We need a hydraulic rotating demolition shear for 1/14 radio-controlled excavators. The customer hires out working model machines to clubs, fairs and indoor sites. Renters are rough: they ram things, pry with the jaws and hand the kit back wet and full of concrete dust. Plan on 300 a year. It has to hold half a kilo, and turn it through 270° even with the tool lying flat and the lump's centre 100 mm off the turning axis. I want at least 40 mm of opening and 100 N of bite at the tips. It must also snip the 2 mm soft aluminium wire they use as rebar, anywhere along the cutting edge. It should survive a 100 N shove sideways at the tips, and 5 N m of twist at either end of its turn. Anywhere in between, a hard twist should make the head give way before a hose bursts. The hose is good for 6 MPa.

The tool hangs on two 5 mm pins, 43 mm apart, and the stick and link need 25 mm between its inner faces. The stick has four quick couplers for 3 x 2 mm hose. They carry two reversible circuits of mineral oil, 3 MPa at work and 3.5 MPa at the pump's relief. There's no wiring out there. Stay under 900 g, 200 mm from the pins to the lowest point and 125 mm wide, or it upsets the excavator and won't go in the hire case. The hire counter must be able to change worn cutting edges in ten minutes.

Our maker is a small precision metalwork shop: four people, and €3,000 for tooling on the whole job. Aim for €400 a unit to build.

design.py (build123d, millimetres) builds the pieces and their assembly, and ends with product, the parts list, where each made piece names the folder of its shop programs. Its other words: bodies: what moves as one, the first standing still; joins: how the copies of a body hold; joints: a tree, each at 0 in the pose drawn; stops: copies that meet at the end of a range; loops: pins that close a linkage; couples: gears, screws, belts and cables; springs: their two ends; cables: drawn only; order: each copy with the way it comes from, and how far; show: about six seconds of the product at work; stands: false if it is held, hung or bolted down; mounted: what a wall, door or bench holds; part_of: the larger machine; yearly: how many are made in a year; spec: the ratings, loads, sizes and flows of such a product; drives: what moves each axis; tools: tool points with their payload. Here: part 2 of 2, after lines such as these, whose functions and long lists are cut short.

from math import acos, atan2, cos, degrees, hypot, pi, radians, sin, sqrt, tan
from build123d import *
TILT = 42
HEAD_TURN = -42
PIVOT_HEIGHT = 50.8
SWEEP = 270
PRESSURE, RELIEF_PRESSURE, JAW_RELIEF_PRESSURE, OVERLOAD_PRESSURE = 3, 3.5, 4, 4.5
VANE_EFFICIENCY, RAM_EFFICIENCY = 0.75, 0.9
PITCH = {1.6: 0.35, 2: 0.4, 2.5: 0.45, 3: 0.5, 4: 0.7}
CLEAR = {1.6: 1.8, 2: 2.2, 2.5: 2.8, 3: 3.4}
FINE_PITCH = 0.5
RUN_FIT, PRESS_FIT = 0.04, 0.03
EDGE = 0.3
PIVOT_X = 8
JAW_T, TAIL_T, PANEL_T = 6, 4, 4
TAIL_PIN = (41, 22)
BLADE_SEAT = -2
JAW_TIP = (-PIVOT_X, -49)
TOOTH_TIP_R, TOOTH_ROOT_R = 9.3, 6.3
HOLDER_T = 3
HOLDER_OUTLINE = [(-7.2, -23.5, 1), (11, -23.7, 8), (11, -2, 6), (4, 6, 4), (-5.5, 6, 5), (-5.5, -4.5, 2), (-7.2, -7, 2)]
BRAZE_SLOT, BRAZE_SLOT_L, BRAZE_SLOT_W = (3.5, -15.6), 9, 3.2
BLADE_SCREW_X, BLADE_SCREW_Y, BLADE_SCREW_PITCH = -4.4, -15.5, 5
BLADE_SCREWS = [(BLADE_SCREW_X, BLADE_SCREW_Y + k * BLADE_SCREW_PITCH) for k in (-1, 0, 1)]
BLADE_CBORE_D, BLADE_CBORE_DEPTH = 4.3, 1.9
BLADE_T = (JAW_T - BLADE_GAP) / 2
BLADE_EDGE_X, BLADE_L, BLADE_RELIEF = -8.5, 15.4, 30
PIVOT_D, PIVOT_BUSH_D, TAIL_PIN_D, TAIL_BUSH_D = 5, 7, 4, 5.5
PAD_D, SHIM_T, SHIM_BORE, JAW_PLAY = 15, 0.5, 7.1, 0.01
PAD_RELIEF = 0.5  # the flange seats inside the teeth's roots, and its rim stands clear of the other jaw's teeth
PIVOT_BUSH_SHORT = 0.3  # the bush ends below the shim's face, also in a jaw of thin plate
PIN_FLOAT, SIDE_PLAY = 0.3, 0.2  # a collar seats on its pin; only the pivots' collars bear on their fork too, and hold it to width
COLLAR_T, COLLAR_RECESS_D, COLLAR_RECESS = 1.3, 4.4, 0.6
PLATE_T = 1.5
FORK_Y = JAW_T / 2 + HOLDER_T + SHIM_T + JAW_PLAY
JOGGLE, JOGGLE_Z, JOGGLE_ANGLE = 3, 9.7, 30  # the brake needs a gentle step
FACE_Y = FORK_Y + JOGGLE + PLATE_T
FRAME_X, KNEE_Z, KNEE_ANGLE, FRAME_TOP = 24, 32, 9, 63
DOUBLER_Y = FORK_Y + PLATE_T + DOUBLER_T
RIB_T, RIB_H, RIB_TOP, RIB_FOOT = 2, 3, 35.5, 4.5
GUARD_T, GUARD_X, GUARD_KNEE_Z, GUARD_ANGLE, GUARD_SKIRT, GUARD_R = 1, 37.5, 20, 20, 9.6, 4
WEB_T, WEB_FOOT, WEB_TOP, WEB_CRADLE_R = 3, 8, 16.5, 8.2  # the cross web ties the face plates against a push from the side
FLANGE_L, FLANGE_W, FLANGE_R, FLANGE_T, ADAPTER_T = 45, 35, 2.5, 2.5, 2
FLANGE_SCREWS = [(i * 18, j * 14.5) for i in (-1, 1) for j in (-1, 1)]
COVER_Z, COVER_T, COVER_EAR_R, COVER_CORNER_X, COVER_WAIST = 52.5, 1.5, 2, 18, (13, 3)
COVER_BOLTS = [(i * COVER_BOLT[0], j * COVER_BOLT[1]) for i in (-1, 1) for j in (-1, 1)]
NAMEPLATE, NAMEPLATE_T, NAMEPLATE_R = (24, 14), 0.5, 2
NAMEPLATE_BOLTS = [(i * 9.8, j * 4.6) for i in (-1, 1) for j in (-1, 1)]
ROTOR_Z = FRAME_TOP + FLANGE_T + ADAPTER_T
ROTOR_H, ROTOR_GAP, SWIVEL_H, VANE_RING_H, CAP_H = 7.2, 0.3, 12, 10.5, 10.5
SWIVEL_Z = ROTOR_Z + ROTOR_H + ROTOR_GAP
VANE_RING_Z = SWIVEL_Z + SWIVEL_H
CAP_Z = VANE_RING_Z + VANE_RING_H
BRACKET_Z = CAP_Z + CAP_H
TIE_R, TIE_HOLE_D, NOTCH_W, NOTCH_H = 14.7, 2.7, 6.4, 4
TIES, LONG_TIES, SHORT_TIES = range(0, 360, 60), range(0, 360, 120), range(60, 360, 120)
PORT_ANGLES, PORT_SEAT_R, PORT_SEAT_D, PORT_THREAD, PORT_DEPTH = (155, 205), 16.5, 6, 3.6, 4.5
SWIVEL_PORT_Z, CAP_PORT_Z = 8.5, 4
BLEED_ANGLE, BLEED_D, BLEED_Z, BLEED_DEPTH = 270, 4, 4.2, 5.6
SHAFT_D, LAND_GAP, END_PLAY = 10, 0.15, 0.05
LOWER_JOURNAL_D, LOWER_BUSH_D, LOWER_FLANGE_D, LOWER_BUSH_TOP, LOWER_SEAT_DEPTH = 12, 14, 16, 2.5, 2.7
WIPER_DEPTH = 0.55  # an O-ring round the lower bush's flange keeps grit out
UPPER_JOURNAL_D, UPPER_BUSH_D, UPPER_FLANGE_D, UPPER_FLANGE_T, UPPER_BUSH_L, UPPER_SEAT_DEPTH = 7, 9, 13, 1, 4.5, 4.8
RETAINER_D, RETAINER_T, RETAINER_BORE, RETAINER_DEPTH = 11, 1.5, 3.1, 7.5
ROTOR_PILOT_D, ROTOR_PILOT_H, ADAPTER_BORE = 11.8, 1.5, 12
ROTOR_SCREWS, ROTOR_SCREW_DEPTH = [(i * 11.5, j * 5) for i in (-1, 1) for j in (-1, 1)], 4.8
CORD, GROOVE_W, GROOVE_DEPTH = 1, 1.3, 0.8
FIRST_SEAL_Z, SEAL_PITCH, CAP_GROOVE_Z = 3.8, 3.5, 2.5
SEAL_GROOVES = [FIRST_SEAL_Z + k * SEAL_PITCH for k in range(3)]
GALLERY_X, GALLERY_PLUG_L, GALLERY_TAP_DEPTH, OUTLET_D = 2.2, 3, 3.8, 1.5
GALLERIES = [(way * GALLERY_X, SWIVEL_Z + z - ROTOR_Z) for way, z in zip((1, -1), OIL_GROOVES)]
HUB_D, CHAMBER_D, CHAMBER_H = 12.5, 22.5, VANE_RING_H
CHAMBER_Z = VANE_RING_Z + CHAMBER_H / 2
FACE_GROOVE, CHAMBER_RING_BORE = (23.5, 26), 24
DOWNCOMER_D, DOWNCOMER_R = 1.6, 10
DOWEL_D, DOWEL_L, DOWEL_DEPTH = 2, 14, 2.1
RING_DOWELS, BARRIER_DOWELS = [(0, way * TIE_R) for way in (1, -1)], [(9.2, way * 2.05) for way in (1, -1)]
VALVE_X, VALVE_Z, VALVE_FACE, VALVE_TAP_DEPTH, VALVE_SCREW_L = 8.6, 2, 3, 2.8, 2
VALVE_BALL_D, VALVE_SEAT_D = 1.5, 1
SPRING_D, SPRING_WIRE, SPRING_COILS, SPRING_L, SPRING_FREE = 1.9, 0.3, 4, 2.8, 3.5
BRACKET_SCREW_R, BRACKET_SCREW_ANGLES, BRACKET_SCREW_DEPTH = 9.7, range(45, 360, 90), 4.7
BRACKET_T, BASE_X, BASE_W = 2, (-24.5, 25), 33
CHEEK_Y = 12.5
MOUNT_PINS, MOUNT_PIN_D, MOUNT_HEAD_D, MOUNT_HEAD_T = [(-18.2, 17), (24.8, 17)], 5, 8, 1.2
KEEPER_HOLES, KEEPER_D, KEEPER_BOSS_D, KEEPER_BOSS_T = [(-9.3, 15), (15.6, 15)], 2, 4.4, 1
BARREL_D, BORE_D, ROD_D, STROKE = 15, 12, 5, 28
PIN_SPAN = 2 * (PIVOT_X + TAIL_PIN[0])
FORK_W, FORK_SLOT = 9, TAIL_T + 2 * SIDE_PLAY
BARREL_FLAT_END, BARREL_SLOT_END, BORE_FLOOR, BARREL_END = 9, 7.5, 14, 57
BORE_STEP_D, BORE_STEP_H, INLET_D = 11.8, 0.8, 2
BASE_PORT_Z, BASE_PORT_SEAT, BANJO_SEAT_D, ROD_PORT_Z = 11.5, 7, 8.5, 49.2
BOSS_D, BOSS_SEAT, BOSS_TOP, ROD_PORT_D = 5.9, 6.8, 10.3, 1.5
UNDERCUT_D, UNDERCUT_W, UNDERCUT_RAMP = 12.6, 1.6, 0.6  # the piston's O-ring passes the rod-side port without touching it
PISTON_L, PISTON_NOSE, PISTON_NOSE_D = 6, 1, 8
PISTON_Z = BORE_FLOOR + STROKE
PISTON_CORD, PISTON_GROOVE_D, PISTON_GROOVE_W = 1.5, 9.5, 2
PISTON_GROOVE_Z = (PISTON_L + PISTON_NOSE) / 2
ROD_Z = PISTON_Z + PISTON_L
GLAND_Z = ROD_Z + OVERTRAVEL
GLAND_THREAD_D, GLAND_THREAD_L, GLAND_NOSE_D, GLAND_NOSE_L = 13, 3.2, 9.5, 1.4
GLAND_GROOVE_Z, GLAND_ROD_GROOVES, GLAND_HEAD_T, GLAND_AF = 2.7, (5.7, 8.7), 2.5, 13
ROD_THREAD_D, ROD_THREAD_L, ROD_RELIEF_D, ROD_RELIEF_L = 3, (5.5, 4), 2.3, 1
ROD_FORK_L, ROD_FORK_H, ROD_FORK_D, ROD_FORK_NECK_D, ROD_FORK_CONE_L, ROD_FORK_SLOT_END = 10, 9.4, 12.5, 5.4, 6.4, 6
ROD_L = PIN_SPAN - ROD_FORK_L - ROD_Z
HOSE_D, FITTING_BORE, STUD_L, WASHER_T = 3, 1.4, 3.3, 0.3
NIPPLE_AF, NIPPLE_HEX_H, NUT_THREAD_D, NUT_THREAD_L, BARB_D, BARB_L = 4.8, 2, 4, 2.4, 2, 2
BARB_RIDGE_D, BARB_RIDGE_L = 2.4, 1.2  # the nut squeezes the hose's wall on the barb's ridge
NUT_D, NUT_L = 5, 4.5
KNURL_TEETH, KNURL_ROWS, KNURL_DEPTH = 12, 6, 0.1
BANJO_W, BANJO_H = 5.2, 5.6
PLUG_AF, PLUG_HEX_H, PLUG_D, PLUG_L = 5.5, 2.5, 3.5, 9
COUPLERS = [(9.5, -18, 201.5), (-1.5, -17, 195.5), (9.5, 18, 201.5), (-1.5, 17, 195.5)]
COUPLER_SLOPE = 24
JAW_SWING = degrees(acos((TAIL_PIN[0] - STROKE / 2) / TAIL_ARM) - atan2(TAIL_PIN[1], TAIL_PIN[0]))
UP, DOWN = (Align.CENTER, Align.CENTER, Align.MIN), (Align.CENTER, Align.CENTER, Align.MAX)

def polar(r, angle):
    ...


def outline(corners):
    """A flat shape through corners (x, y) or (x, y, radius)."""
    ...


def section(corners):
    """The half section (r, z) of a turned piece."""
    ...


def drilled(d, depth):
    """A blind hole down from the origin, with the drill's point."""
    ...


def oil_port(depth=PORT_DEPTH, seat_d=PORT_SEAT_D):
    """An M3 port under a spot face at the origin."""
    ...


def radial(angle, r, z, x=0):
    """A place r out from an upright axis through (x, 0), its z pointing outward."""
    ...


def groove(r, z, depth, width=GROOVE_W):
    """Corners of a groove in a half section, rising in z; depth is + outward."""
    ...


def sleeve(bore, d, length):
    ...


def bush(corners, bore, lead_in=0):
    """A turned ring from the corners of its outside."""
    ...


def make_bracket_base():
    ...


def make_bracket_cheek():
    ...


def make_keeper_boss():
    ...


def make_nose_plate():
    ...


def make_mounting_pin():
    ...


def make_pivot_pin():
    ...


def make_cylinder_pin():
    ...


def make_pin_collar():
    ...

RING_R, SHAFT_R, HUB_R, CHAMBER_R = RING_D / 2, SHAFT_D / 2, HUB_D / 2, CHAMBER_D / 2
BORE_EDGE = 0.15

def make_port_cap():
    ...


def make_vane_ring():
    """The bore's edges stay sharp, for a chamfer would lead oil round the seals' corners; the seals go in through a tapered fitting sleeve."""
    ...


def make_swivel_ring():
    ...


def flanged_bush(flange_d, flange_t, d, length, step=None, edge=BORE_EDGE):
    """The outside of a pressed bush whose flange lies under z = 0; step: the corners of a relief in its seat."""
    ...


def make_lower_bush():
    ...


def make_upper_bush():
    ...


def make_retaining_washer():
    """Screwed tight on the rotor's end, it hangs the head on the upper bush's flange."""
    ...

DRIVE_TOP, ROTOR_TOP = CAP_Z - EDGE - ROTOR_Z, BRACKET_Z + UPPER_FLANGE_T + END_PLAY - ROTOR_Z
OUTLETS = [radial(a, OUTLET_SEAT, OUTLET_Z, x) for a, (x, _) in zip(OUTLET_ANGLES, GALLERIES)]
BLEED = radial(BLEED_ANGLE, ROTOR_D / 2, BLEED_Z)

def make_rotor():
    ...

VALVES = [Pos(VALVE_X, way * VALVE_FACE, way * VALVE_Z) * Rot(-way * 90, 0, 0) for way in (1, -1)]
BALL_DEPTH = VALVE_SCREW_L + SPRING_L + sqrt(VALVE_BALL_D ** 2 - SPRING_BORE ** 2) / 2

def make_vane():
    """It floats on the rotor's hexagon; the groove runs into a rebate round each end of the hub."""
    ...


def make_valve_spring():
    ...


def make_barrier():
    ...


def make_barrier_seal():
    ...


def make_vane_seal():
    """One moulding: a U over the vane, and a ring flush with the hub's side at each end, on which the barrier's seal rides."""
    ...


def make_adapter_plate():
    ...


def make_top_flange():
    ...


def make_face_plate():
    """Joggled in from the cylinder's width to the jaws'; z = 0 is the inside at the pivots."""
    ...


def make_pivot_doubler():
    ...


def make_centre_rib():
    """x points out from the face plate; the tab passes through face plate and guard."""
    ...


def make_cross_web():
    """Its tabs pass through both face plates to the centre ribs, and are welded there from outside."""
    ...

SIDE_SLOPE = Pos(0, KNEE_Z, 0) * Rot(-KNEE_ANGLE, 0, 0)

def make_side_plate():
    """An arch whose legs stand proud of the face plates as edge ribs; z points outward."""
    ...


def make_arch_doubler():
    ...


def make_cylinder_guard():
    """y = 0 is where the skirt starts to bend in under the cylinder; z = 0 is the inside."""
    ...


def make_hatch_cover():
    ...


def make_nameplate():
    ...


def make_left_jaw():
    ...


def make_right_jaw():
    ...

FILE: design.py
def holder_outline():
    with BuildSketch() as shape:
        add(outline(HOLDER_OUTLINE))
        with Locations(BRAZE_SLOT):
            SlotOverall(BRAZE_SLOT_L, BRAZE_SLOT_W, rotation=90, mode=Mode.SUBTRACT)
    return shape.sketch


def make_blade_holder():
    with BuildPart() as holder:
        extrude(holder_outline(), HOLDER_T)
        Hole(PIVOT_BUSH_D / 2)
        with Locations((0, 0, HOLDER_T)), Locations(*BLADE_SCREWS):
            CounterBoreHole(CLEAR[2] / 2, BLADE_CBORE_D / 2, BLADE_CBORE_DEPTH)
    return holder.part


def make_blade():
    """z = 0 is the face that passes the other blade."""
    heel_x = BLADE_EDGE_X + BLADE_T * tan(radians(BLADE_RELIEF))
    with BuildPart() as blade:
        with BuildSketch(Plane.XZ.offset(-BLADE_SCREW_Y)):
            Polygon((BLADE_EDGE_X, 0), (BLADE_SEAT, 0), (BLADE_SEAT, BLADE_T), (heel_x, BLADE_T), align=None)
        extrude(amount=BLADE_L / 2, both=True)
        with Locations(*BLADE_SCREWS):
            Hole(2 / 2)
    return blade.part


TAIL_BUSH_R = (TAIL_BUSH_D + PRESS_FIT) / 2
PAD_STEP = [(PAD_D / 2, -PAD_RELIEF), (TOOTH_ROOT_R, -PAD_RELIEF), (TOOTH_ROOT_R, 0)]
PIVOT_BUSH = flanged_bush(PAD_D, HOLDER_T + SHIM_T, PIVOT_BUSH_D, JAW_T + HOLDER_T + SHIM_T - PIVOT_BUSH_SHORT, PAD_STEP, EDGE)
TAIL_BUSH = [(TAIL_BUSH_R, 0), (TAIL_BUSH_R, TAIL_T - 0.5), (TAIL_BUSH_R - 0.15, TAIL_T)]


def make_pivot_bush():
    """Its flange is the thrust pad on the jaw's plain side, and its other end centres the shim."""
    return bush(PIVOT_BUSH, PIVOT_D, BORE_EDGE)


def make_tail_bush():
    return bush(TAIL_BUSH, TAIL_PIN_D)


def make_thrust_shim():
    return sleeve(SHIM_BORE, PAD_D, SHIM_T)


# Cylinder: the ports face +x, and the pins lie along y

BARREL_R, BORE_R = BARREL_D / 2, BORE_D / 2
BARREL_THREAD_Z = BARREL_END - GLAND_THREAD_L
THREAD_CORE_R = GLAND_THREAD_D / 2 - FINE_PITCH / 2
BARREL_NOSE_R = BARREL_R - 0.5
BARREL_LEAD_IN = [(THREAD_CORE_R, BARREL_THREAD_Z - 0.9), (BORE_R, BARREL_THREAD_Z - 1.5)]
UNDERCUT = [(BORE_R, ROD_PORT_Z - UNDERCUT_W / 2 - UNDERCUT_RAMP), (UNDERCUT_D / 2, ROD_PORT_Z - UNDERCUT_W / 2),
            (UNDERCUT_D / 2, ROD_PORT_Z + UNDERCUT_W / 2), (BORE_R, ROD_PORT_Z + UNDERCUT_W / 2 + UNDERCUT_RAMP)]
BARREL_RAMP = BARREL_R - FORK_W / 2
ACROSS = Rot(90, 0, 0)


def make_barrel():
    bore = [(0, BORE_FLOOR), (BORE_STEP_D / 2, BORE_FLOOR), (BORE_STEP_D / 2, BORE_FLOOR + BORE_STEP_H), (BORE_R, BORE_FLOOR + BORE_STEP_H),
            *UNDERCUT, *BARREL_LEAD_IN[::-1], (THREAD_CORE_R, BARREL_THREAD_Z), (GLAND_THREAD_D / 2, BARREL_THREAD_Z), (GLAND_THREAD_D / 2, BARREL_END)]
    with BuildPart() as barrel:
        revolve(section([(0, -BARREL_R), (BARREL_R, -BARREL_R, BARREL_NOSE_R), (BARREL_R, BARREL_END), *bore[::-1]]), Axis.Z)
        for side in (-1, 1):
            flat = [(FORK_W / 2, -BARREL_D), (FORK_W / 2, BARREL_FLAT_END), (BARREL_R + 1, BARREL_FLAT_END + BARREL_RAMP + 1), (BARREL_R + 1, -BARREL_D)]
            extrude(Plane.YZ * outline([(side * y, z) for y, z in flat]), BARREL_D, both=True, mode=Mode.SUBTRACT)
        with Locations((0, 0, BARREL_SLOT_END)):
            Box(2 * BARREL_D, FORK_SLOT, 2 * BARREL_D, align=DOWN, mode=Mode.SUBTRACT)
        with Locations(ACROSS):
            Hole(TAIL_PIN_D / 2)
        with Locations(radial(0, BASE_PORT_SEAT, BASE_PORT_Z)):
            add(oil_port(BASE_PORT_SEAT + INLET_D / 2, BANJO_SEAT_D), mode=Mode.SUBTRACT)
        with Locations((0, 0, BORE_FLOOR)):
            add(drilled(INLET_D, BORE_FLOOR - BASE_PORT_Z), mode=Mode.SUBTRACT)
        with Locations(radial(0, BOSS_SEAT, ROD_PORT_Z)):
            Cylinder(PORT_SEAT_D / 2, 3, align=UP, mode=Mode.SUBTRACT)
            Hole(ROD_PORT_D / 2, 2)
    return barrel.part


def make_port_boss():
    with BuildPart() as boss:
        Cylinder(BOSS_D / 2, BOSS_TOP - BOSS_SEAT, align=UP)
        Hole(3 / 2)
    return boss.part


PISTON_R = BORE_R - RUN_FIT / 2
PISTON_OUTSIDE = [(PISTON_NOSE_D / 2, 0), (PISTON_NOSE_D / 2, PISTON_NOSE), (PISTON_R - EDGE, PISTON_NOSE), (PISTON_R, PISTON_NOSE + EDGE),
                  *groove(PISTON_R, PISTON_GROOVE_Z, PISTON_GROOVE_D / 2 - PISTON_R, PISTON_GROOVE_W), (PISTON_R, PISTON_L - EDGE), (PISTON_R - EDGE, PISTON_L)]


def make_piston():
    return bush(PISTON_OUTSIDE, ROD_THREAD_D)


GLAND_SHOULDER = BARREL_END - GLAND_Z
GLAND_L = GLAND_SHOULDER + GLAND_HEAD_T
GLAND_RELIEF_L, GLAND_RELIEF_DEPTH, GLAND_FLAT_L = 1, 0.4, 1.8
GLAND_OUTSIDE = [(GLAND_NOSE_D / 2, 0), (GLAND_NOSE_D / 2, GLAND_NOSE_L), (PISTON_R - EDGE, GLAND_NOSE_L), (PISTON_R, GLAND_NOSE_L + EDGE),
                 *groove(PISTON_R, GLAND_GROOVE_Z, BORE_R - GROOVE_DEPTH - PISTON_R), (PISTON_R, GLAND_SHOULDER - GLAND_THREAD_L),
                 (GLAND_THREAD_D / 2, GLAND_SHOULDER - GLAND_THREAD_L + FINE_PITCH),
                 *groove(GLAND_THREAD_D / 2, GLAND_SHOULDER - GLAND_RELIEF_L / 2, -GLAND_RELIEF_DEPTH, GLAND_RELIEF_L)[:3],
                 (BARREL_R, GLAND_SHOULDER), (BARREL_R, GLAND_L - EDGE), (BARREL_R - EDGE, GLAND_L)]


def make_gland():
    with BuildPart() as gland:
        add(bush(GLAND_OUTSIDE, ROD_D))
        with Locations(*[(0, 0, z) for z in GLAND_ROD_GROOVES]):
            Cylinder(ROD_D / 2 + GROOVE_DEPTH, GROOVE_W, mode=Mode.SUBTRACT)  # the outer O-ring wipes the rod
        with Locations(*[(0, side * (GLAND_AF + BARREL_D) / 2, GLAND_L) for side in (-1, 1)]):
            Box(BARREL_D, BARREL_D, 2 * GLAND_FLAT_L, mode=Mode.SUBTRACT)  # spanner flats
    return gland.part


ROD_R, ROD_PITCH = (ROD_D - RUN_FIT) / 2, PITCH[ROD_THREAD_D]


def rod_end(length):
    """A threaded end from the rod's shoulder outward."""
    r = ROD_THREAD_D / 2
    return [(ROD_R - 0.2, 0), (ROD_RELIEF_D / 2, 0), (ROD_RELIEF_D / 2, ROD_RELIEF_L), (r, ROD_RELIEF_L), (r, length - 0.4), (r - 0.4, length), (0, length)]


def make_piston_rod():
    inner = [(r, -z) for r, z in rod_end(ROD_THREAD_L[0])]
    outer = [(r, ROD_L + z) for r, z in rod_end(ROD_THREAD_L[1])]
    with BuildPart() as rod:
        revolve(section([*inner[::-1], (ROD_R, 0.5), (ROD_R, ROD_L - 0.5), *outer]), Axis.Z)
    return rod.part


ROD_FORK_OUTSIDE = [(ROD_FORK_NECK_D / 2, -ROD_FORK_L), (ROD_FORK_D / 2, ROD_FORK_CONE_L - ROD_FORK_L), (ROD_FORK_D / 2, ROD_FORK_H / 2)]


def rod_fork_outline():
    with BuildSketch() as shape:
        with Locations((0, -ROD_FORK_L)):
            SlotCenterToCenter(2 * ROD_FORK_L, ROD_FORK_H, rotation=90)
    return shape.sketch


def make_rod_fork():
    """The origin is on its pin."""
    with BuildPart() as fork:
        revolve(section([(0, -ROD_FORK_L), *ROD_FORK_OUTSIDE, (0, ROD_FORK_H / 2)]), Axis.Z)
        extrude(Plane.XZ * rod_fork_outline(), FORK_W / 2, both=True, mode=Mode.INTERSECT)
        with Locations((0, 0, -ROD_FORK_SLOT_END)):
            Box(2 * ROD_FORK_D, FORK_SLOT, 2 * ROD_FORK_D, align=UP, mode=Mode.SUBTRACT)
            with Locations((0, 0, -ROD_FORK_L / 2)):
                Cylinder(ROD_THREAD_D / 2, ROD_FORK_L, mode=Mode.SUBTRACT)
        with Locations(ACROSS):
            Hole(TAIL_PIN_D / 2)
    return fork.part


# Bought parts

def cap_screw(d, length):
    head_d, key = {2: (3.8, 1.5), 2.5: (4.5, 2), 3: (5.5, 2.5)}[d]
    with BuildPart() as screw:
        Cylinder(head_d / 2, d, align=UP)
        chamfer(screw.edges().sort_by(Axis.Z)[-1], d / 10)
        Cylinder(d / 2, length, align=DOWN)
        with BuildSketch(Plane.XY.offset(d)):
            RegularPolygon(key / 2, 6, major_radius=False)
        extrude(amount=-0.55 * d, mode=Mode.SUBTRACT)
    return screw.part


def hexagon(across_flats, height):
    """A hexagon on z = 0 with its upper corners turned off."""
    r = across_flats / 2
    with BuildPart() as head:
        with BuildSketch():
            RegularPolygon(r, 6, major_radius=False)
        extrude(amount=height)
        revolve(section([(0, 0), (1.3 * r, 0), (1.3 * r, height - 0.2 * r), (0.95 * r, height), (0, height)]), Axis.Z, mode=Mode.INTERSECT)
    return head.part


def square_nut(d, across_flats, height):
    with BuildPart() as nut:
        Box(across_flats, across_flats, height, align=UP)
        Hole(d / 2)
    return nut.part


def model_bolt(d, length, across_flats):
    with BuildPart() as bolt:
        add(hexagon(across_flats, 0.7 * d))
        Cylinder(d / 2, length, align=DOWN)
    return bolt.part


def dowel(d, length):
    with BuildPart() as piece:
        Cylinder(d / 2, length, align=UP)
        chamfer(piece.edges().filter_by(GeomType.CIRCLE), d / 10)
    return piece.part


def screw_plug(d, length):
    with BuildPart() as plug:
        Cylinder(d / 2, length, align=DOWN)
        with BuildSketch():
            RegularPolygon(d / 4, 6, major_radius=False)
        extrude(amount=-length / 2, mode=Mode.SUBTRACT)
    return plug.part


def vented_screw(d, length):
    with BuildPart() as screw:
        add(screw_plug(d, length))
        Hole(0.4)
    return screw.part


def ball(d):
    with BuildPart() as piece:
        Sphere(d / 2)
    return piece.part


def o_ring(bore, cord):
    with BuildPart() as ring:
        Torus((bore + cord) / 2, cord / 2)
    return ring.part


def hose_tail():
    """The thread for the nut and the barb, up from z = 0."""
    with BuildPart() as tail:
        Cylinder(NUT_THREAD_D / 2, NUT_THREAD_L, align=UP)
        Cylinder(BARB_D / 2, NUT_THREAD_L + BARB_L, align=UP)
        with Locations((0, 0, NUT_THREAD_L + BARB_L)):
            Cone(BARB_RIDGE_D / 2, BARB_D / 2, BARB_RIDGE_L, align=DOWN)
    return tail.part


def hose_nipple():
    with BuildPart() as nipple:
        add(hexagon(NIPPLE_AF, NIPPLE_HEX_H))
        Cylinder(3 / 2, STUD_L, align=DOWN)
        with Locations((0, 0, NIPPLE_HEX_H)):
            add(hose_tail())
        Hole(FITTING_BORE / 2)
    return nipple.part


def hose_nut():
    with BuildPart() as nut:
        # a diamond knurl
        for row in range(KNURL_ROWS + 1):
            with BuildSketch(Plane.XY.offset(row * NUT_L / KNURL_ROWS)):
                Polygon(*[polar(NUT_D / 2 - KNURL_DEPTH * ((k + row) % 2), k * 180 / KNURL_TEETH) for k in range(2 * KNURL_TEETH)], align=None)
        loft(ruled=True)
        Hole(HOSE_D / 2 + 0.05)
        Cylinder(NUT_THREAD_D / 2, NUT_THREAD_L + 0.6, align=UP, mode=Mode.SUBTRACT)
    return nut.part


BANJO_OUTLET = radial(0, BANJO_W / 2, BANJO_H / 2 + WASHER_T)
BANJO_GRIP = BANJO_H + 2 * WASHER_T


def banjo_body():
    with BuildPart() as body:
        with Locations((0, 0, WASHER_T)):
            Box(BANJO_W, BANJO_W, BANJO_H, align=UP)
        chamfer(body.edges().filter_by(Axis.Z), 0.4)
        with Locations(BANJO_OUTLET):
            add(hose_tail())
            Hole(FITTING_BORE / 2, BANJO_W / 2 + BARB_L)
        Hole(3 / 2 + 0.03)
        with Locations((0, 0, BANJO_GRIP / 2)):
            Cylinder(2, 2, mode=Mode.SUBTRACT)
    return body.part


def banjo_bolt():
    with BuildPart() as bolt:
        add(hexagon(NIPPLE_AF - 0.3, 1.6))
        Cylinder(3 / 2, BANJO_GRIP + STUD_L - WASHER_T, align=DOWN)
        with Locations((0, 0, -1)):
            Cylinder(FITTING_BORE / 2, BANJO_GRIP + STUD_L, align=DOWN, mode=Mode.SUBTRACT)
        with Locations(radial(0, 0, -BANJO_GRIP / 2)):
            Hole(FITTING_BORE / 2)
    return bolt.part


def coupler_plug():
    """The male half of the excavator's quick coupler."""
    r, end = PLUG_D / 2, -PLUG_HEX_H - PLUG_L
    with BuildPart() as plug:
        with Locations((0, 0, -PLUG_HEX_H)):
            add(hexagon(PLUG_AF, PLUG_HEX_H))
        revolve(section([(0, end), (r - 0.5, end), (r, end + 1), *groove(r, end + 5, -0.4), (r, -PLUG_HEX_H), (0, -PLUG_HEX_H)]), Axis.Z)
        add(hose_tail())
        Hole(FITTING_BORE / 2)
    return plug.part


# Places

TOOL = Pos(0, 0, PIVOT_HEIGHT) * Rot(0, TILT, 0)
HEAD = TOOL * Rot(0, 0, HEAD_TURN)
BRACKET, CAP, SWIVEL = TOOL * Pos(0, 0, BRACKET_Z), TOOL * Pos(0, 0, CAP_Z), TOOL * Pos(0, 0, SWIVEL_Z)
ROTOR = HEAD * Pos(0, 0, ROTOR_Z)
FLIP = Rot(180, 0, 0)
# Plates stand upright, z outward
FRONT, REAR = HEAD * ACROSS, HEAD * Rot(0, 0, 180) * ACROSS
FACES = [FRONT, REAR]
SIDES = [HEAD * Rot(0, 0, a) * ACROSS * Pos(0, 0, FRAME_X) for a in (-90, 90)]
LEFT, RIGHT = (face * Pos(PIVOT_X, 0, -JAW_T / 2) for face in (REAR, FRONT))
JAWS = [LEFT, RIGHT]
COVERS = [face * Pos(0, COVER_Z, FACE_Y) for face in FACES]
CYLINDER = HEAD * Plane((-PIN_SPAN / 2, 0, TAIL_PIN[1]), x_dir=(0, 0, 1), z_dir=(1, 0, 0)).location
VANE = HEAD * Pos(0, 0, CHAMBER_Z)
BARRIER = TOOL * Pos(0, 0, CHAMBER_Z) * Rot(0, 0, 180)
MOUNTS = [BRACKET * Pos(x, 0, z) * Rot(-90, 0, 0) for x, z in MOUNT_PINS]
PIVOTS = [FRONT * Pos(side * PIVOT_X, 0) for side in (-1, 1)]
TAILS = [FRONT * Pos(side * PIN_SPAN / 2, TAIL_PIN[1]) for side in (-1, 1)]
COLLARS = [at * Pos(0, 0, z) for places, z in ((MOUNTS, CHEEK_Y + BRACKET_T + PIN_FLOAT), (PIVOTS, DOUBLER_Y), (TAILS, FORK_W / 2 + PIN_FLOAT)) for at in places]
PORTS = ([CAP * radial(a, PORT_SEAT_R, CAP_PORT_Z) for a in PORT_ANGLES] + [SWIVEL * radial(a, PORT_SEAT_R, SWIVEL_PORT_Z) for a in PORT_ANGLES]
         + [ROTOR * at for at in OUTLETS])
BANJOS = [CYLINDER * radial(0, BASE_PORT_SEAT, BASE_PORT_Z), CYLINDER * radial(0, BOSS_TOP, ROD_PORT_Z) * Rot(0, 0, 180)]
PLUGS = [TOOL * Pos(*at) * Rot(0, 90 + COUPLER_SLOPE, 0) for at in COUPLERS]
NUTS = [at * Pos(0, 0, WASHER_T + NIPPLE_HEX_H) for at in PORTS] + [at * BANJO_OUTLET for at in BANJOS] + PLUGS

if __name__ == "__main__":
    cheek, mounting_pin, pivot_pin, cylinder_pin, collar = make_bracket_cheek(), make_mounting_pin(), make_pivot_pin(), make_cylinder_pin(), make_pin_collar()
    face_plate, doubler, rib, guard = make_face_plate(), make_pivot_doubler(), make_centre_rib(), make_cylinder_guard()
    side_plate, arch_doubler, cover, nameplate = make_side_plate(), make_arch_doubler(), make_hatch_cover(), make_nameplate()
    holder, blade, pivot_bush, tail_bush, shim = make_blade_holder(), make_blade(), make_pivot_bush(), make_tail_bush(), make_thrust_shim()
    keeper_boss, valve_spring, valve_ball, valve_screw = make_keeper_boss(), make_valve_spring(), ball(VALVE_BALL_D), vented_screw(2.5, VALVE_SCREW_L)
    shaft_ring, chamber_ring, rod_ring, dowel_pin = o_ring(SHAFT_D, CORD), o_ring(CHAMBER_RING_BORE, CORD), o_ring(ROD_D, CORD), dowel(DOWEL_D, DOWEL_L)
    short_tie, long_tie, tie_nut, bracket_screw = cap_screw(2.5, 20), cap_screw(2.5, 28), square_nut(2.5, 5, 1.6), cap_screw(2.5, 6)
    short_m3, short_m2, gallery_plug = cap_screw(3, 6), cap_screw(2, 4), screw_plug(2.5, GALLERY_PLUG_L)
    pin_bolt, cover_bolt, nameplate_bolt = model_bolt(2, 5, 3), model_bolt(1.6, 3, 2.4), model_bolt(1.6, 2, 2.4)
    nipple, nut, banjo, hollow_bolt, plug = hose_nipple(), hose_nut(), banjo_body(), banjo_bolt(), coupler_plug()
    sealing_washer = sleeve(3.05, 5, WASHER_T)

    assembly = Compound(children=[
        BRACKET * make_bracket_base(),  # Bracket base-1
        *[BRACKET * ACROSS * Pos(0, 0, z) * cheek for z in (CHEEK_Y, -CHEEK_Y - BRACKET_T)],  # Bracket cheek
        *[BRACKET * ACROSS * Pos(*at, z) * keeper_boss for z in (CHEEK_Y + BRACKET_T, -CHEEK_Y - BRACKET_T - KEEPER_BOSS_T) for at in KEEPER_HOLES],  # Keeper boss
        BRACKET * make_nose_plate(),  # Nose plate-1
        *[at * Pos(0, 0, -CHEEK_Y - BRACKET_T) * mounting_pin for at in MOUNTS],  # Mounting pin
        *[BRACKET * Pos(*polar(BRACKET_SCREW_R, a), BRACKET_T) * bracket_screw for a in BRACKET_SCREW_ANGLES],  # Bracket screw

        CAP * make_port_cap(),  # Port cap-1
        TOOL * Pos(0, 0, VANE_RING_Z) * make_vane_ring(),  # Vane ring-1
        SWIVEL * make_swivel_ring(),  # Swivel ring-1
        *[CAP * Pos(*polar(TIE_R, a), CAP_H - NOTCH_H) * short_tie for a in SHORT_TIES],  # Short tie screw
        *[CAP * Pos(*polar(TIE_R, a), CAP_H - NOTCH_H) * long_tie for a in LONG_TIES],  # Long tie screw
        *[SWIVEL * Rot(0, 0, a) * Pos(TIE_R, 0, NOTCH_H) * FLIP * tie_nut for a in LONG_TIES],  # Tie nut
        BARRIER * make_barrier(),  # Barrier-1
        *[BARRIER * Pos(*at, -DOWEL_L / 2) * dowel_pin for at in BARRIER_DOWELS],  # Barrier dowel
        *[BARRIER * Pos(*at, -DOWEL_L / 2) * dowel_pin for at in RING_DOWELS],  # Ring dowel
        BARRIER * make_barrier_seal(),  # Barrier seal-1
        *[SWIVEL * Pos(0, 0, z) * shaft_ring for z in SEAL_GROOVES],  # Shaft O-ring
        CAP * Pos(0, 0, CAP_GROOVE_Z) * o_ring(UPPER_JOURNAL_D, CORD),  # Cap O-ring-1
        *[TOOL * Pos(0, 0, z) * chamber_ring for z in (VANE_RING_Z - GROOVE_DEPTH / 2, CAP_Z + GROOVE_DEPTH / 2)],  # Chamber O-ring
        SWIVEL * Pos(0, 0, (WIPER_DEPTH - ROTOR_GAP) / 2) * o_ring(LOWER_FLANGE_D, CORD),  # Wiper O-ring-1
        SWIVEL * Pos(0, 0, WIPER_DEPTH) * make_lower_bush(),  # Lower bush-1
        BRACKET * FLIP * make_upper_bush(),  # Upper bush-1

        ROTOR * make_rotor(),  # Rotor-1
        VANE * make_vane(),  # Vane-1
        VANE * make_vane_seal(),  # Vane seal-1

        *[VANE * at * Pos(0, 0, -BALL_DEPTH) * valve_ball for at in VALVES],  # Valve ball
        *[VANE * at * Pos(0, 0, -VALVE_SCREW_L - SPRING_L) * valve_spring for at in VALVES],  # Valve spring
        *[VANE * at * valve_screw for at in VALVES],  # Valve screw
        *[ROTOR * Pos(x, 0, -ROTOR_PILOT_H) * FLIP * gallery_plug for x, _ in GALLERIES],  # Gallery plug
        ROTOR * BLEED * Pos(0, 0, -0.5) * screw_plug(BLEED_D, 4),  # Bleed screw-1
        ROTOR * Pos(0, 0, ROTOR_TOP) * make_retaining_washer(),  # Retaining washer-1
        ROTOR * Pos(0, 0, ROTOR_TOP + RETAINER_T) * cap_screw(3, 8),  # Retaining screw-1
        ROTOR * Pos(0, 0, -ADAPTER_T) * make_adapter_plate(),  # Adapter plate-1
        *[ROTOR * Pos(*at, -ADAPTER_T) * FLIP * short_m3 for at in ROTOR_SCREWS],  # Rotor screw
        *[ROTOR * Pos(*at) * short_m2 for at in FLANGE_SCREWS],  # Flange screw

        HEAD * Pos(0, 0, FRAME_TOP) * make_top_flange(),  # Top flange-1
        *[at * Pos(0, 0, FORK_Y) * face_plate for at in FACES],  # Face plate
        *[at * Pos(0, 0, FORK_Y + PLATE_T) * doubler for at in FACES],  # Pivot doubler
        *[at * Pos(RIB_T / 2, 0, FACE_Y) * Rot(0, -90, 0) * rib for at in FACES],  # Centre rib
        *[at * Pos(0, GUARD_KNEE_Z, FORK_Y + JOGGLE - GUARD_T) * guard for at in FACES],  # Cylinder guard
        SIDES[1] * Pos(0, 0, -FRAME_X - WEB_T / 2) * make_cross_web(),  # Cross web-1
        *[at * side_plate for at in SIDES],  # Side plate
        *[at * SIDE_SLOPE * Pos(0, 0, PLATE_T) * arch_doubler for at in SIDES],  # Arch doubler
        *[at * cover for at in COVERS],  # Hatch cover
        *[at * Pos(0, 0, COVER_T) * nameplate for at in COVERS],  # Nameplate
        *[at * Pos(*xy, COVER_T) * cover_bolt for at in COVERS for xy in COVER_BOLTS],  # Cover bolt
        *[at * Pos(*xy, COVER_T + NAMEPLATE_T) * nameplate_bolt for at in COVERS for xy in NAMEPLATE_BOLTS],  # Nameplate bolt

        LEFT * make_left_jaw(),  # Left jaw-1
        RIGHT * make_right_jaw(),  # Right jaw-1
        *[at * Pos(0, 0, JAW_T) * holder for at in JAWS],  # Blade holder
        *[at * Pos(0, 0, JAW_T - BLADE_T) * blade for at in JAWS],  # Blade
        *[at * Pos(*xy, JAW_T + HOLDER_T - BLADE_CBORE_DEPTH) * short_m2 for at in JAWS for xy in BLADE_SCREWS],  # Blade screw
        *[at * pivot_bush for at in JAWS],  # Pivot bush
        *[at * Pos(*TAIL_PIN, (JAW_T - TAIL_T) / 2) * tail_bush for at in JAWS],  # Tail bush
        *[at * Pos(0, 0, JAW_T + HOLDER_T) * shim for at in JAWS],  # Thrust shim
        *[at * Pos(0, 0, -DOUBLER_Y) * pivot_pin for at in PIVOTS],  # Pivot pin
        *[at * Pos(0, 0, -FORK_W / 2) * cylinder_pin for at in TAILS],  # Cylinder pin
        *[at * collar for at in COLLARS],  # Pin collar
        *[at * Pos(0, 0, COLLAR_T - COLLAR_RECESS) * pin_bolt for at in COLLARS],  # Pin bolt

        CYLINDER * make_barrel(),  # Barrel-1
        CYLINDER * radial(0, BOSS_SEAT, ROD_PORT_Z) * make_port_boss(),  # Port boss-1
        CYLINDER * Pos(0, 0, GLAND_Z) * make_gland(),  # Gland-1
        CYLINDER * Pos(0, 0, GLAND_Z + GLAND_GROOVE_Z) * o_ring(10.5, CORD),  # Gland O-ring-1
        *[CYLINDER * Pos(0, 0, GLAND_Z + z) * rod_ring for z in GLAND_ROD_GROOVES],  # Rod O-ring
        CYLINDER * Pos(0, 0, PISTON_Z) * make_piston(),  # Piston-1
        CYLINDER * Pos(0, 0, PISTON_Z + PISTON_GROOVE_Z) * o_ring(PISTON_GROOVE_D, PISTON_CORD),  # Piston O-ring-1
        CYLINDER * Pos(0, 0, ROD_Z) * make_piston_rod(),  # Piston rod-1
        CYLINDER * Pos(0, 0, PIN_SPAN) * make_rod_fork(),  # Rod fork-1

        *[at * Pos(0, 0, WASHER_T) * nipple for at in PORTS],  # Hose nipple
        *[at * banjo for at in BANJOS],  # Banjo
        *[at * Pos(0, 0, BANJO_GRIP) * hollow_bolt for at in BANJOS],  # Banjo bolt
        *[at * sealing_washer for at in (*PORTS, *BANJOS, *[b * Pos(0, 0, BANJO_GRIP - WASHER_T) for b in BANJOS])],  # Sealing washer
        *[at * plug for at in PLUGS],  # Coupler plug
        *[at * nut for at in NUTS],  # Hose nut
    ])


# The product

def point(place, x=0, y=0, z=0):
    return [round(v, 4) for v in (place * Pos(x, y, z)).position]


def way(place, x=0, y=0, z=1):
    return [round(v, 6) for v in (place * Pos(x, y, z)).position - place.position]


def copies(name, *numbers):
    """copies("Pin", 2) gives Pin-1 and Pin-2; copies("Pin", 3, 4) gives Pin-3 and Pin-4."""
    return [f"{name}-{n}" for n in range(numbers[0] if len(numbers) > 1 else 1, numbers[-1] + 1)]


def put(names, place=TOOL, direction=(0, 0, 1), travel=20):
    return {"put": [names] if isinstance(names, str) else names, "from": way(place, *direction), "travel": travel}


def first(name):
    return {"put": [name]}


def made(name, material, finish, **more):
    return {name: {"folder": name.lower().replace(" ", "_"), "material": material, "finish": finish, **more}}


def bought(name, article, finish, **more):
    return {name: {"bought": article, "finish": finish, **more}}


def thread(male, d, pitch, start, end, place=Pos()):
    return {"male": male, "d": d, "pitch": pitch, "from": point(place, z=start), "to": point(place, z=end)}


def hose(start, end, run):
    """From one nut's mouth to another's; start and end are (body, nut number), run is (body, point)."""
    a, b = NUTS[start[1] - 1], NUTS[end[1] - 1]
    return {"d": HOSE_D, "finish": "black rubber", "through": [
        [start[0], point(a, z=NUT_L), way(a)], *[[body, at] for body, at in run], [end[0], point(b, z=NUT_L), way(b, z=-1)]]}


def supply_hose(start, end, run):
    return hose(("bracket", start), ("bracket", end), [("bracket", point(TOOL, *at)) for at in run])


def short_hose(start, end, upper, lower):
    """An unclamped loop: its upper run stays with the head, and its lower run rises with the barrel."""
    return hose(("head", start), ("barrel", end), [(body, point(HEAD, *at)) for body, run in (("head", upper), ("barrel", lower)) for at in run])


def oil_way(start, end):
    return {"of": "hydraulic oil", "bar": 10 * PRESSURE, "in": start, "out": end, "bore": 1}


def face_group(n):
    """Two pins through the pivots' pilot holes locate the doubler."""
    at = FACES[n - 1]
    return {"group": f"face {n}", "steps": [
        first(f"Face plate-{n}"), put(f"Pivot doubler-{n}", at), put(f"Centre rib-{n}", at), put(f"Cylinder guard-{n}", at, (0, 0, -1))]}


def jaw_group(name, n):
    at = JAWS[n - 1]
    return {"group": name.lower(), "steps": [
        first(f"{name}-1"), put(f"Blade holder-{n}", at), put([f"Pivot bush-{n}", f"Tail bush-{n}"], at, (0, 0, -1)), put(f"Thrust shim-{n}", at),
        put(f"Blade-{n}", at, (0, 0, -1)), put(copies("Blade screw", 3 * n - 2, 3 * n), at)]}


def fitted(n):
    """Washer and nipple of a port."""
    return [put(f"Sealing washer-{n}", PORTS[n - 1], travel=8), put(f"Hose nipple-{n}", PORTS[n - 1], travel=8)]


def banjo_fitted(n):
    at = BANJOS[n - 1]
    return [put(name, at, travel=12) for name in (f"Sealing washer-{n + 6}", f"Banjo-{n}", f"Sealing washer-{n + 8}", f"Banjo bolt-{n}")]


def collared(at, n):
    return [put(f"Pin collar-{n}", at, travel=8), put(f"Pin bolt-{n}", at, travel=8)]


def pinned(pin_name, at, n):
    """A pin, and collar and bolt number n on its far end."""
    return [put(pin_name, at, (0, 0, -1), 35), *collared(at, n)]


def jaw_fitted(name, n, side):
    """A jaw is pinned to frame and cylinder before the next piece is taken."""
    return [put(name, HEAD, (side, 0, 0), 40), put(f"Pivot pin-{n}", PIVOTS[n - 1], (0, 0, -1), 35), *pinned(f"Cylinder pin-{n}", TAILS[n - 1], n + 4)]


def eased_in(names):
    # Seals are stretched or folded into their grooves
    return {"put": names, "in_place": "opened"}


SHEET, BAR, SHAFT, BRASS, BRONZE = "stainless steel 304", "stainless steel 303", "stainless steel 420", "brass C360", "phosphor bronze"  # 420 comes tempered, 600 MPa yield
RED, STEEL, BLACK, NICKEL, RUBBER = "#e00c0c paint", "stainless steel", "blackened steel", "chrome", "black rubber"
HOSE_TAIL = lambda place: thread(True, NUT_THREAD_D, FINE_PITCH, 0, NUT_THREAD_L, place)
VANE_TORQUE = VANE_EFFICIENCY * CHAMBER_H * (CHAMBER_R ** 2 - HUB_R ** 2) / 2 / 1000  # N m for each MPa
RAM_FORCE = RAM_EFFICIENCY * pi * BORE_R ** 2  # N for each MPa, closing; opening gives five sixths of it

product = {
    "name": "Rotating hydraulic demolition shear, 1/14 scale",
    "yearly": 300,
    "pieces": {
        **made("Bracket base", SHEET, RED), **made("Bracket cheek", SHEET, RED), **made("Keeper boss", SHEET, RED), **made("Nose plate", SHEET, RED),
        **made("Mounting pin", SHAFT, STEEL), **made("Pivot pin", SHAFT, STEEL), **made("Cylinder pin", SHAFT, STEEL), **made("Pin collar", BAR, STEEL),
        **made("Port cap", BAR, STEEL), **made("Vane ring", BAR, STEEL), **made("Swivel ring", BAR, STEEL), **made("Rotor", SHAFT, STEEL),
        **made("Lower bush", BRONZE, "bronze"), **made("Upper bush", BRONZE, "bronze"), **made("Retaining washer", BAR, STEEL),
        **made("Vane", "alloy steel 42CrMo4", "steel"), **made("Valve spring", "spring steel", "steel"), **made("Barrier", BRASS, "brass"),
        **made("Vane seal", "rubber NBR", RUBBER), **made("Barrier seal", "rubber NBR", RUBBER),
        **made("Adapter plate", SHEET, RED), **made("Top flange", SHEET, RED), **made("Face plate", SHEET, RED), **made("Pivot doubler", SHEET, RED),
        **made("Centre rib", SHEET, RED), **made("Cylinder guard", SHEET, RED), **made("Side plate", SHEET, RED), **made("Arch doubler", SHEET, RED),
        **made("Cross web", SHEET, RED), **made("Hatch cover", SHEET, RED), **made("Nameplate", SHEET, STEEL),
        **made("Left jaw", SHAFT, RED), **made("Right jaw", SHAFT, RED), **made("Blade holder", SHAFT, RED), **made("Blade", "tool steel O1", BLACK),
        **made("Pivot bush", BRONZE, "bronze"), **made("Tail bush", BRONZE, "bronze"), **made("Thrust shim", "brass C260", "brass"),
        **made("Barrel", SHEET, RED, threads=[thread(False, GLAND_THREAD_D, FINE_PITCH, BARREL_END, BARREL_THREAD_Z)]),
        **made("Port boss", SHEET, RED),
        **made("Gland", BRASS, "brass", threads=[thread(True, GLAND_THREAD_D, FINE_PITCH, GLAND_SHOULDER - GLAND_THREAD_L, GLAND_SHOULDER - GLAND_RELIEF_L)]),
        **made("Piston", BRASS, "brass", threads=[thread(False, ROD_THREAD_D, ROD_PITCH, PISTON_L, 0)]),
        **made("Piston rod", BAR, STEEL, threads=[thread(True, ROD_THREAD_D, ROD_PITCH, -ROD_RELIEF_L, -ROD_THREAD_L[0]),
                                                  thread(True, ROD_THREAD_D, ROD_PITCH, ROD_L + ROD_RELIEF_L, ROD_L + ROD_THREAD_L[1])]),
        **made("Rod fork", BAR, STEEL, threads=[thread(False, ROD_THREAD_D, ROD_PITCH, -ROD_FORK_L, -ROD_FORK_SLOT_END)]),
        **bought("Bracket screw", "ISO4762 M2.5x6", BLACK),
        **bought("Tie nut", "square nut DIN 562 M2.5", BLACK, material="steel", threads=[thread(False, 2.5, PITCH[2.5], 0, 1.6)]),
        **bought("Short tie screw", "ISO4762 M2.5x20", BLACK), **bought("Long tie screw", "ISO4762 M2.5x28", BLACK),
        **bought("Retaining screw", "ISO4762 M3x8", BLACK), **bought("Rotor screw", "ISO4762 M3x6", BLACK),
        **bought("Flange screw", "ISO4762 M2x4", BLACK), **bought("Blade screw", "ISO4762 M2x4", BLACK),
        **{name: {"bought": "hardened dowel pin ISO 8734, 2 m6 x 14", "finish": "steel", "material": "bearing steel 100Cr6"} for name in ("Barrier dowel", "Ring dowel")},
        **bought("Valve ball", "BALL 1.5", "steel"),
        **bought("Valve screw", "vented set screw M2.5x2, precoated", STEEL, material=SHEET, threads=[thread(True, 2.5, PITCH[2.5], 0, -VALVE_SCREW_L)]),
        **bought("Pin bolt", "model hexagon bolt M2x5, 3 across flats", STEEL, material=SHEET, threads=[thread(True, 2, PITCH[2], 0, -5)]),
        **bought("Cover bolt", "model hexagon bolt M1.6x3, 2.4 across flats", STEEL, material=SHEET, threads=[thread(True, 1.6, PITCH[1.6], 0, -3)]),
        **bought("Nameplate bolt", "model hexagon bolt M1.6x2, 2.4 across flats", STEEL, material=SHEET, threads=[thread(True, 1.6, PITCH[1.6], 0, -2)]),
        **bought("Gallery plug", "sealing screw plug M2.5x3, precoated", STEEL, material=SHEET, threads=[thread(True, 2.5, PITCH[2.5], 0, -GALLERY_PLUG_L)]),
        **bought("Bleed screw", "sealing screw plug M4x4, precoated", BLACK, material="steel", threads=[thread(True, BLEED_D, PITCH[BLEED_D], 0, -4)]),
        **{name: {"bought": f"ORING {size}", "material": "rubber NBR", "finish": RUBBER} for name, size in (
            ("Shaft O-ring", "10x1"), ("Cap O-ring", "7x1"), ("Chamber O-ring", "24x1"), ("Wiper O-ring", "16x1"),
            ("Gland O-ring", "10.5x1"), ("Rod O-ring", "5x1"), ("Piston O-ring", "9.5x1.5"))},
        **bought("Hose nipple", "hose nipple M3 for 3 x 2 hose", NICKEL, material="brass",
                 threads=[thread(True, 3, PITCH[3], 0, -STUD_L), HOSE_TAIL(Pos(0, 0, NIPPLE_HEX_H))]),
        **bought("Banjo", "banjo elbow for 3 x 2 hose", NICKEL, material="brass", threads=[HOSE_TAIL(BANJO_OUTLET)]),
        **bought("Banjo bolt", "hollow banjo bolt M3", NICKEL, material="brass",
                 threads=[thread(True, 3, PITCH[3], 1 - BANJO_GRIP, WASHER_T - BANJO_GRIP - STUD_L)]),
        **bought("Sealing washer", "copper sealing washer 3 x 5 x 0.3", "copper", material="copper"),
        **bought("Coupler plug", "quick coupler plug for 3 x 2 hose", NICKEL, material="brass", threads=[HOSE_TAIL(Pos())]),
        **bought("Hose nut", "knurled hose nut M4 x 0.5", "brass", material="brass", threads=[thread(False, NUT_THREAD_D, FINE_PITCH, 0, NUT_THREAD_L + 0.6)]),
    },
    # Mounting and cylinder pins float in their forks, and the coupler plugs sit in the excavator's sockets; each is counted with its nearest body
    "bodies": {
        "bracket": ["Bracket base-1"],
        "head": ["Rotor-1", "Vane-1", "Vane seal-1", "Retaining washer-1", "Retaining screw-1",
                 "Bleed screw-1", "Adapter plate-1", "Top flange-1", "Cross web-1", *copies("Rotor screw", 4), *copies("Flange screw", 4),
                 *copies("Cover bolt", 8), *copies("Nameplate bolt", 8),
                 *[c for name in ("Gallery plug", "Face plate", "Pivot doubler", "Centre rib", "Cylinder guard", "Side plate", "Arch doubler",
                                  "Hatch cover", "Nameplate", "Pivot pin", "Valve ball", "Valve spring", "Valve screw") for c in copies(name, 2)],
                 *copies("Pin collar", 3, 4), *copies("Pin bolt", 3, 4),
                 *copies("Hose nipple", 5, 6), *copies("Sealing washer", 5, 6), *copies("Hose nut", 5, 6)],
        "left jaw": ["Left jaw-1", "Blade holder-1", "Blade-1", "Pivot bush-1", "Thrust shim-1", "Tail bush-1", *copies("Blade screw", 3)],
        "right jaw": ["Right jaw-1", "Blade holder-2", "Blade-2", "Pivot bush-2", "Thrust shim-2", "Tail bush-2", *copies("Blade screw", 4, 6)],
        "barrel": ["Barrel-1", "Port boss-1", "Gland-1", "Gland O-ring-1", *copies("Rod O-ring", 2), "Cylinder pin-1", "Pin collar-5", "Pin bolt-5",
                   *copies("Banjo", 2), *copies("Banjo bolt", 2), *copies("Sealing washer", 7, 10), *copies("Hose nut", 7, 8)],
        "rod": ["Piston rod-1", "Piston-1", "Piston O-ring-1", "Rod fork-1", "Cylinder pin-2", "Pin collar-6", "Pin bolt-6"],
    },
    # The frame is TIG-welded from outside: side plates along their whole edges, each rib's fillets together with the cross web's tab, the rest stitched.
    # The port boss is silver-soldered. The holders are copper-brazed, from paste in their slots; they are of the jaws' steel, so the pair cools straight.
    # It leaves the furnace hard, and is tempered again at 650 C before it is drilled and reamed and its teeth and tips are hardened.
    # Retaining compound holds each shim on its holder.
    # Thread locker holds every screw and both ends of the rod, and seals the piston's thread; it is not listed
    "joins": [
        *[[f"Bracket cheek-{n}", other, "weld"] for n in (1, 2) for other in ("Bracket base-1", "Nose plate-1")],
        *[[f"Keeper boss-{n}", f"Bracket cheek-{(n + 1) // 2}", "weld"] for n in (1, 2, 3, 4)],
        *[[f"{name}-{n}", f"Face plate-{n}", "weld"] for n in (1, 2) for name in ("Pivot doubler", "Centre rib", "Cylinder guard")],
        *[[f"{name}-{n}", "Top flange-1", "weld"] for n in (1, 2) for name in ("Face plate", "Side plate")],
        *[[f"Side plate-{n}", f"Face plate-{k}", "weld"] for n in (1, 2) for k in (1, 2)],
        *[["Cross web-1", f"{name}-{n}", "weld"] for n in (1, 2) for name in ("Face plate", "Centre rib")],
        *[[f"Arch doubler-{n}", f"Side plate-{n}", "weld"] for n in (1, 2)],
        *[[f"{name}-{n}", jaw_name, how] for n, jaw_name in ((1, "Left jaw-1"), (2, "Right jaw-1"))
          for name, how in (("Blade holder", "braze"), ("Pivot bush", "press"), ("Tail bush", "press"))],
        ["Port boss-1", "Barrel-1", "solder"],
        *[[f"Thrust shim-{n}", f"Blade holder-{n}", "glue"] for n in (1, 2)],
        *[[f"Pivot pin-{n}", other, "press"] for n in (1, 2) for other in ("Pivot doubler-2", "Face plate-2")],
        ["Lower bush-1", "Swivel ring-1", "press"], ["Upper bush-1", "Port cap-1", "press"],
    ],
    "joints": [
        {"name": "rotation", "type": "hinge", "on": "bracket", "moves": "head", "at": point(TOOL, z=CHAMBER_Z), "axis": way(TOOL),
         "range": [-SWEEP / 2 - HEAD_TURN, SWEEP / 2 - HEAD_TURN]},
        {"name": "left jaw", "type": "hinge", "on": "head", "moves": "left jaw", "at": point(PIVOTS[0]), "axis": way(REAR), "range": [0, JAW_SWING]},
        {"name": "right jaw", "type": "hinge", "on": "head", "moves": "right jaw", "at": point(PIVOTS[1]), "axis": way(REAR), "range": [-JAW_SWING, 0]},
        {"name": "cylinder swing", "type": "hinge", "on": "left jaw", "moves": "barrel", "at": point(TAILS[0]), "axis": way(REAR), "range": [-JAW_SWING, 0]},
        {"name": "jaw stroke", "type": "slide", "on": "barrel", "moves": "rod", "at": point(CYLINDER, z=GLAND_Z), "axis": way(CYLINDER, z=-1), "range": [0, STROKE]},
    ],
    "stops": [
        {"joint": "rotation", "at": SWEEP / 2 - HEAD_TURN, "between": ["Vane-1", "Barrier-1"]},
        {"joint": "rotation", "at": -SWEEP / 2 - HEAD_TURN, "between": ["Vane-1", "Barrier-1"]},
        {"joint": "jaw stroke", "at": 0, "between": ["Left jaw-1", "Right jaw-1"]},
        {"joint": "jaw stroke", "at": STROKE, "between": ["Piston-1", "Barrel-1"]},
    ],
    "loops": [{"between": ["rod", "right jaw"], "at": point(TAILS[1]), "axis": way(REAR)}],
    "couples": [{"follows": "right jaw", "drive": "left jaw", "ratio": -1, "between": ["Right jaw-1", "Left jaw-1"]}],
    "springs": [{"copy": f"Valve spring-{n + 1}", "from": ["head", point(VANE * at, z=-VALVE_SCREW_L - SPRING_L)], "to": ["head", point(VANE * at, z=-VALVE_SCREW_L)]}
                for n, at in enumerate(VALVES)],
    "drives": [
        {"joint": "rotation", "by": ["Vane ring-1", "Vane-1"], "rated": round(VANE_TORQUE * PRESSURE, 2), "peak": round(VANE_TORQUE * RELIEF_PRESSURE, 2), "speed": 90},
        {"joint": "jaw stroke", "by": ["Barrel-1", "Piston-1"], "rated": int(RAM_FORCE * PRESSURE), "peak": int(RAM_FORCE * RELIEF_PRESSURE), "speed": 20},
    ],
    "tools": [{"on": "Right jaw-1", "at": point(RIGHT, *JAW_TIP, JAW_T / 2), "payload_kg": 0.5}],
    # The tool has no electrics. The excavator's pump gives 3 MPa to two reversible circuits; its closed valves hold and stop the tool.
    # Rotation: far couplers 3 and 4 -> port cap -> either side of the barrier, 2.2 ml a sweep; the vane's valves open at 4.5 MPa.
    # Close: near coupler 1 -> upper swivel groove -> gallery -> left short hose -> barrel base, 3.2 ml a stroke.
    # Open: near coupler 2 -> lower swivel groove -> gallery -> right short hose -> rod side, 2.6 ml a stroke.
    "cables": [
        supply_hose(4, 9, [(-38, -22, 86), (-42, -38, 95), (-33, -50, 106), (-16, -52, 117), (0, -52, 126), (18, -48, 135),
                           (34, -43, 143), (51, -39, 155), (60, -30, 170), (51, -20, 185), (33, -18, 193)]),
        supply_hose(3, 10, [(-40, 15, 86), (-56, 8, 94), (-61, -7, 105), (-54, -25, 113), (-40, -35, 120), (-22, -36, 127),
                            (-5, -36, 133), (13, -34, 140), (28, -29, 151), (30, -22, 169), (19, -17, 184)]),
        supply_hose(2, 12, [(-42, -15, 102), (-57, -14, 103), (-69, -1, 106), (-65, 15, 111), (-51, 24, 119), (-35, 27, 125),
                            (-19, 29, 131), (-1, 28, 138), (13, 25, 149), (20, 21, 165), (16, 18, 182)]),
        supply_hose(1, 11, [(-46, 11, 104), (-59, 19, 105), (-60, 33, 108), (-49, 41, 111), (-32, 36, 116), (-18, 30, 122),
                            (-3, 28, 131), (11, 33, 143), (24, 35, 156), (32, 29, 172), (28, 21, 189)]),
        short_hose(6, 7, [(-32, 33, 73), (-45, 29, 67)], [(-53, 2, 34)]),
        short_hose(5, 8, [(15, 32, 73), (26, 38, 68)], [(31, 17, 44), (24, 5, 40)]),
    ],
    # Each hose is pushed on its barb as its nut is fitted; the steps name only the nuts
    "order": [
        {"group": "bracket", "steps": [
            first("Bracket base-1"), put("Nose plate-1"), put("Bracket cheek-1", TOOL, (0, -1, 0)), put("Bracket cheek-2", TOOL, (0, 1, 0)),
            put(copies("Keeper boss", 2), TOOL, (0, -1, 0)), put(copies("Keeper boss", 3, 4), TOOL, (0, 1, 0))]},
        face_group(1), face_group(2),
        {"group": "frame", "steps": [
            first("@face 1"), put("Cross web-1", REAR), put("@face 2", REAR), *[put(f"Side plate-{n}", SIDES[n - 1]) for n in (1, 2)],
            put("Top flange-1"), *[put(f"Arch doubler-{n}", SIDES[n - 1]) for n in (1, 2)]]},
        jaw_group("Left jaw", 1), jaw_group("Right jaw", 2),
        {"group": "gland", "steps": [first("Gland-1"), eased_in(["Gland O-ring-1", *copies("Rod O-ring", 2)])]},
        {"group": "piston", "steps": [
            first("Piston rod-1"), put("Piston-1", CYLINDER, (0, 0, -1)), eased_in(["Piston O-ring-1"])]},
        {"group": "cylinder", "steps": [
            first("Barrel-1"), put("Port boss-1", BANJOS[1]), put("@piston", CYLINDER), put("@gland", CYLINDER, travel=50), put("Rod fork-1", CYLINDER),
            *banjo_fitted(1), *banjo_fitted(2), *[put(f"Hose nut-{n}", NUTS[n - 1], travel=8) for n in (7, 8)]]},
        {"group": "swivel", "steps": [
            first("Swivel ring-1"), put("Lower bush-1", TOOL, (0, 0, -1)), eased_in([*copies("Shaft O-ring", 3), "Wiper O-ring-1"]),
            put(["Chamber O-ring-1", *copies("Ring dowel", 2), *copies("Barrier dowel", 2)])]},
        {"group": "cap", "steps": [first("Port cap-1"), put("Upper bush-1"), eased_in(["Cap O-ring-1"]), put("Chamber O-ring-2", TOOL, (0, 0, -1))]},
        {"group": "vane", "steps": [
            first("Vane-1"), *[put(f"Valve {part}-{n + 1}", VANE * at, travel=10) for n, at in enumerate(VALVES) for part in ("ball", "spring", "screw")],
            eased_in(["Vane seal-1"])]},
        {"group": "barrier", "steps": [first("Barrier-1"), eased_in(["Barrier seal-1"])]},
        first("Rotor-1"), put(copies("Gallery plug", 2), TOOL, (0, 0, -1)), put("Bleed screw-1", ROTOR * BLEED, travel=8),
        put("@swivel", travel=40), put("Vane ring-1", travel=25), put("@vane", travel=25), put("@barrier", travel=25), put("@cap"),
        *[put(f"Tie nut-{n + 1}", TOOL, (*polar(1, a), 0), 8) for n, a in enumerate(LONG_TIES)],
        put(copies("Long tie screw", 3) + copies("Short tie screw", 3), travel=35),
        put("Retaining washer-1"), put("Retaining screw-1"),
        *[step for n in range(1, 7) for step in fitted(n)],
        put("Adapter plate-1", TOOL, (0, 0, -1)), put(copies("Rotor screw", 4), TOOL, (0, 0, -1)),
        put("@frame", TOOL, (0, 0, -1)), put(copies("Flange screw", 4), travel=10),
        put("@bracket"), put(copies("Bracket screw", 4)),
        put("@cylinder", HEAD, (-1, 0, 0), 100), *jaw_fitted("@right jaw", 2, 1), *jaw_fitted("@left jaw", 1, -1),
        *[step for n in (1, 2) for step in collared(PIVOTS[n - 1], n + 2)],
        *[put(names, FACES[n - 1], travel=10) for n in (1, 2) for names in (
            f"Hatch cover-{n}", copies("Cover bolt", 4 * n - 3, 4 * n), f"Nameplate-{n}", copies("Nameplate bolt", 4 * n - 3, 4 * n))],
        *[put(f"Hose nut-{n}", NUTS[n - 1], travel=8) for n in range(1, 7)],
        *[step for n in (1, 2) for step in pinned(f"Mounting pin-{n}", MOUNTS[n - 1], n)],
        put(copies("Coupler plug", 4), PLUGS[0], travel=10), put(copies("Hose nut", 9, 12), PLUGS[0], travel=8),
    ],
    "show": [
        {"move": {"jaw stroke": STROKE}, "seconds": 1.4},
        {"move": {"rotation": SWEEP / 2 + 5}, "seconds": 1.5},
        {"move": {"jaw stroke": 0}, "seconds": 1.4},
        {"move": {"rotation": 0}, "seconds": 1.5},
    ],
    "stands": False,
    "mounted": copies("Mounting pin", 2),
    "part_of": "1/14 hydraulic model excavator",
    "spec": {
        "grams": 820,
        "work": [{"drive": "jaw stroke", "by": "fluid", "out": "right jaw", "travel": int(JAW_SWING), "newtons": 6000, "rated": int(RAM_FORCE * PRESSURE)}],
        "loads": [
            {"in": "Barrel-1", "bar": 10 * JAW_RELIEF_PRESSURE}, {"in": "Vane ring-1", "bar": 10 * OVERLOAD_PRESSURE},
            {"joint": "jaw stroke", "newtons": int(RAM_FORCE * RELIEF_PRESSURE)}, {"joint": "rotation", "newton_metres": 5},
            {"on": "Right jaw-1", "newtons": 100, "way": way(FRONT), "at": point(RIGHT, *JAW_TIP, JAW_T / 2)},
        ],
        "flows": [
            *[oil_way(point(PORTS[k]), point(TOOL, *polar(DOWNCOMER_R, angle), CHAMBER_Z)) for k, angle in enumerate(PORT_ANGLES)],
            oil_way(point(PORTS[2]), point(PORTS[4])), oil_way(point(PORTS[3]), point(PORTS[5])),
            oil_way(point(BANJOS[0]), point(CYLINDER, z=BORE_FLOOR + 1)), oil_way(point(BANJOS[1]), point(CYLINDER, GLAND_NOSE_D / 2 + 0.6, 0, ROD_PORT_Z)),
        ],
    },
}
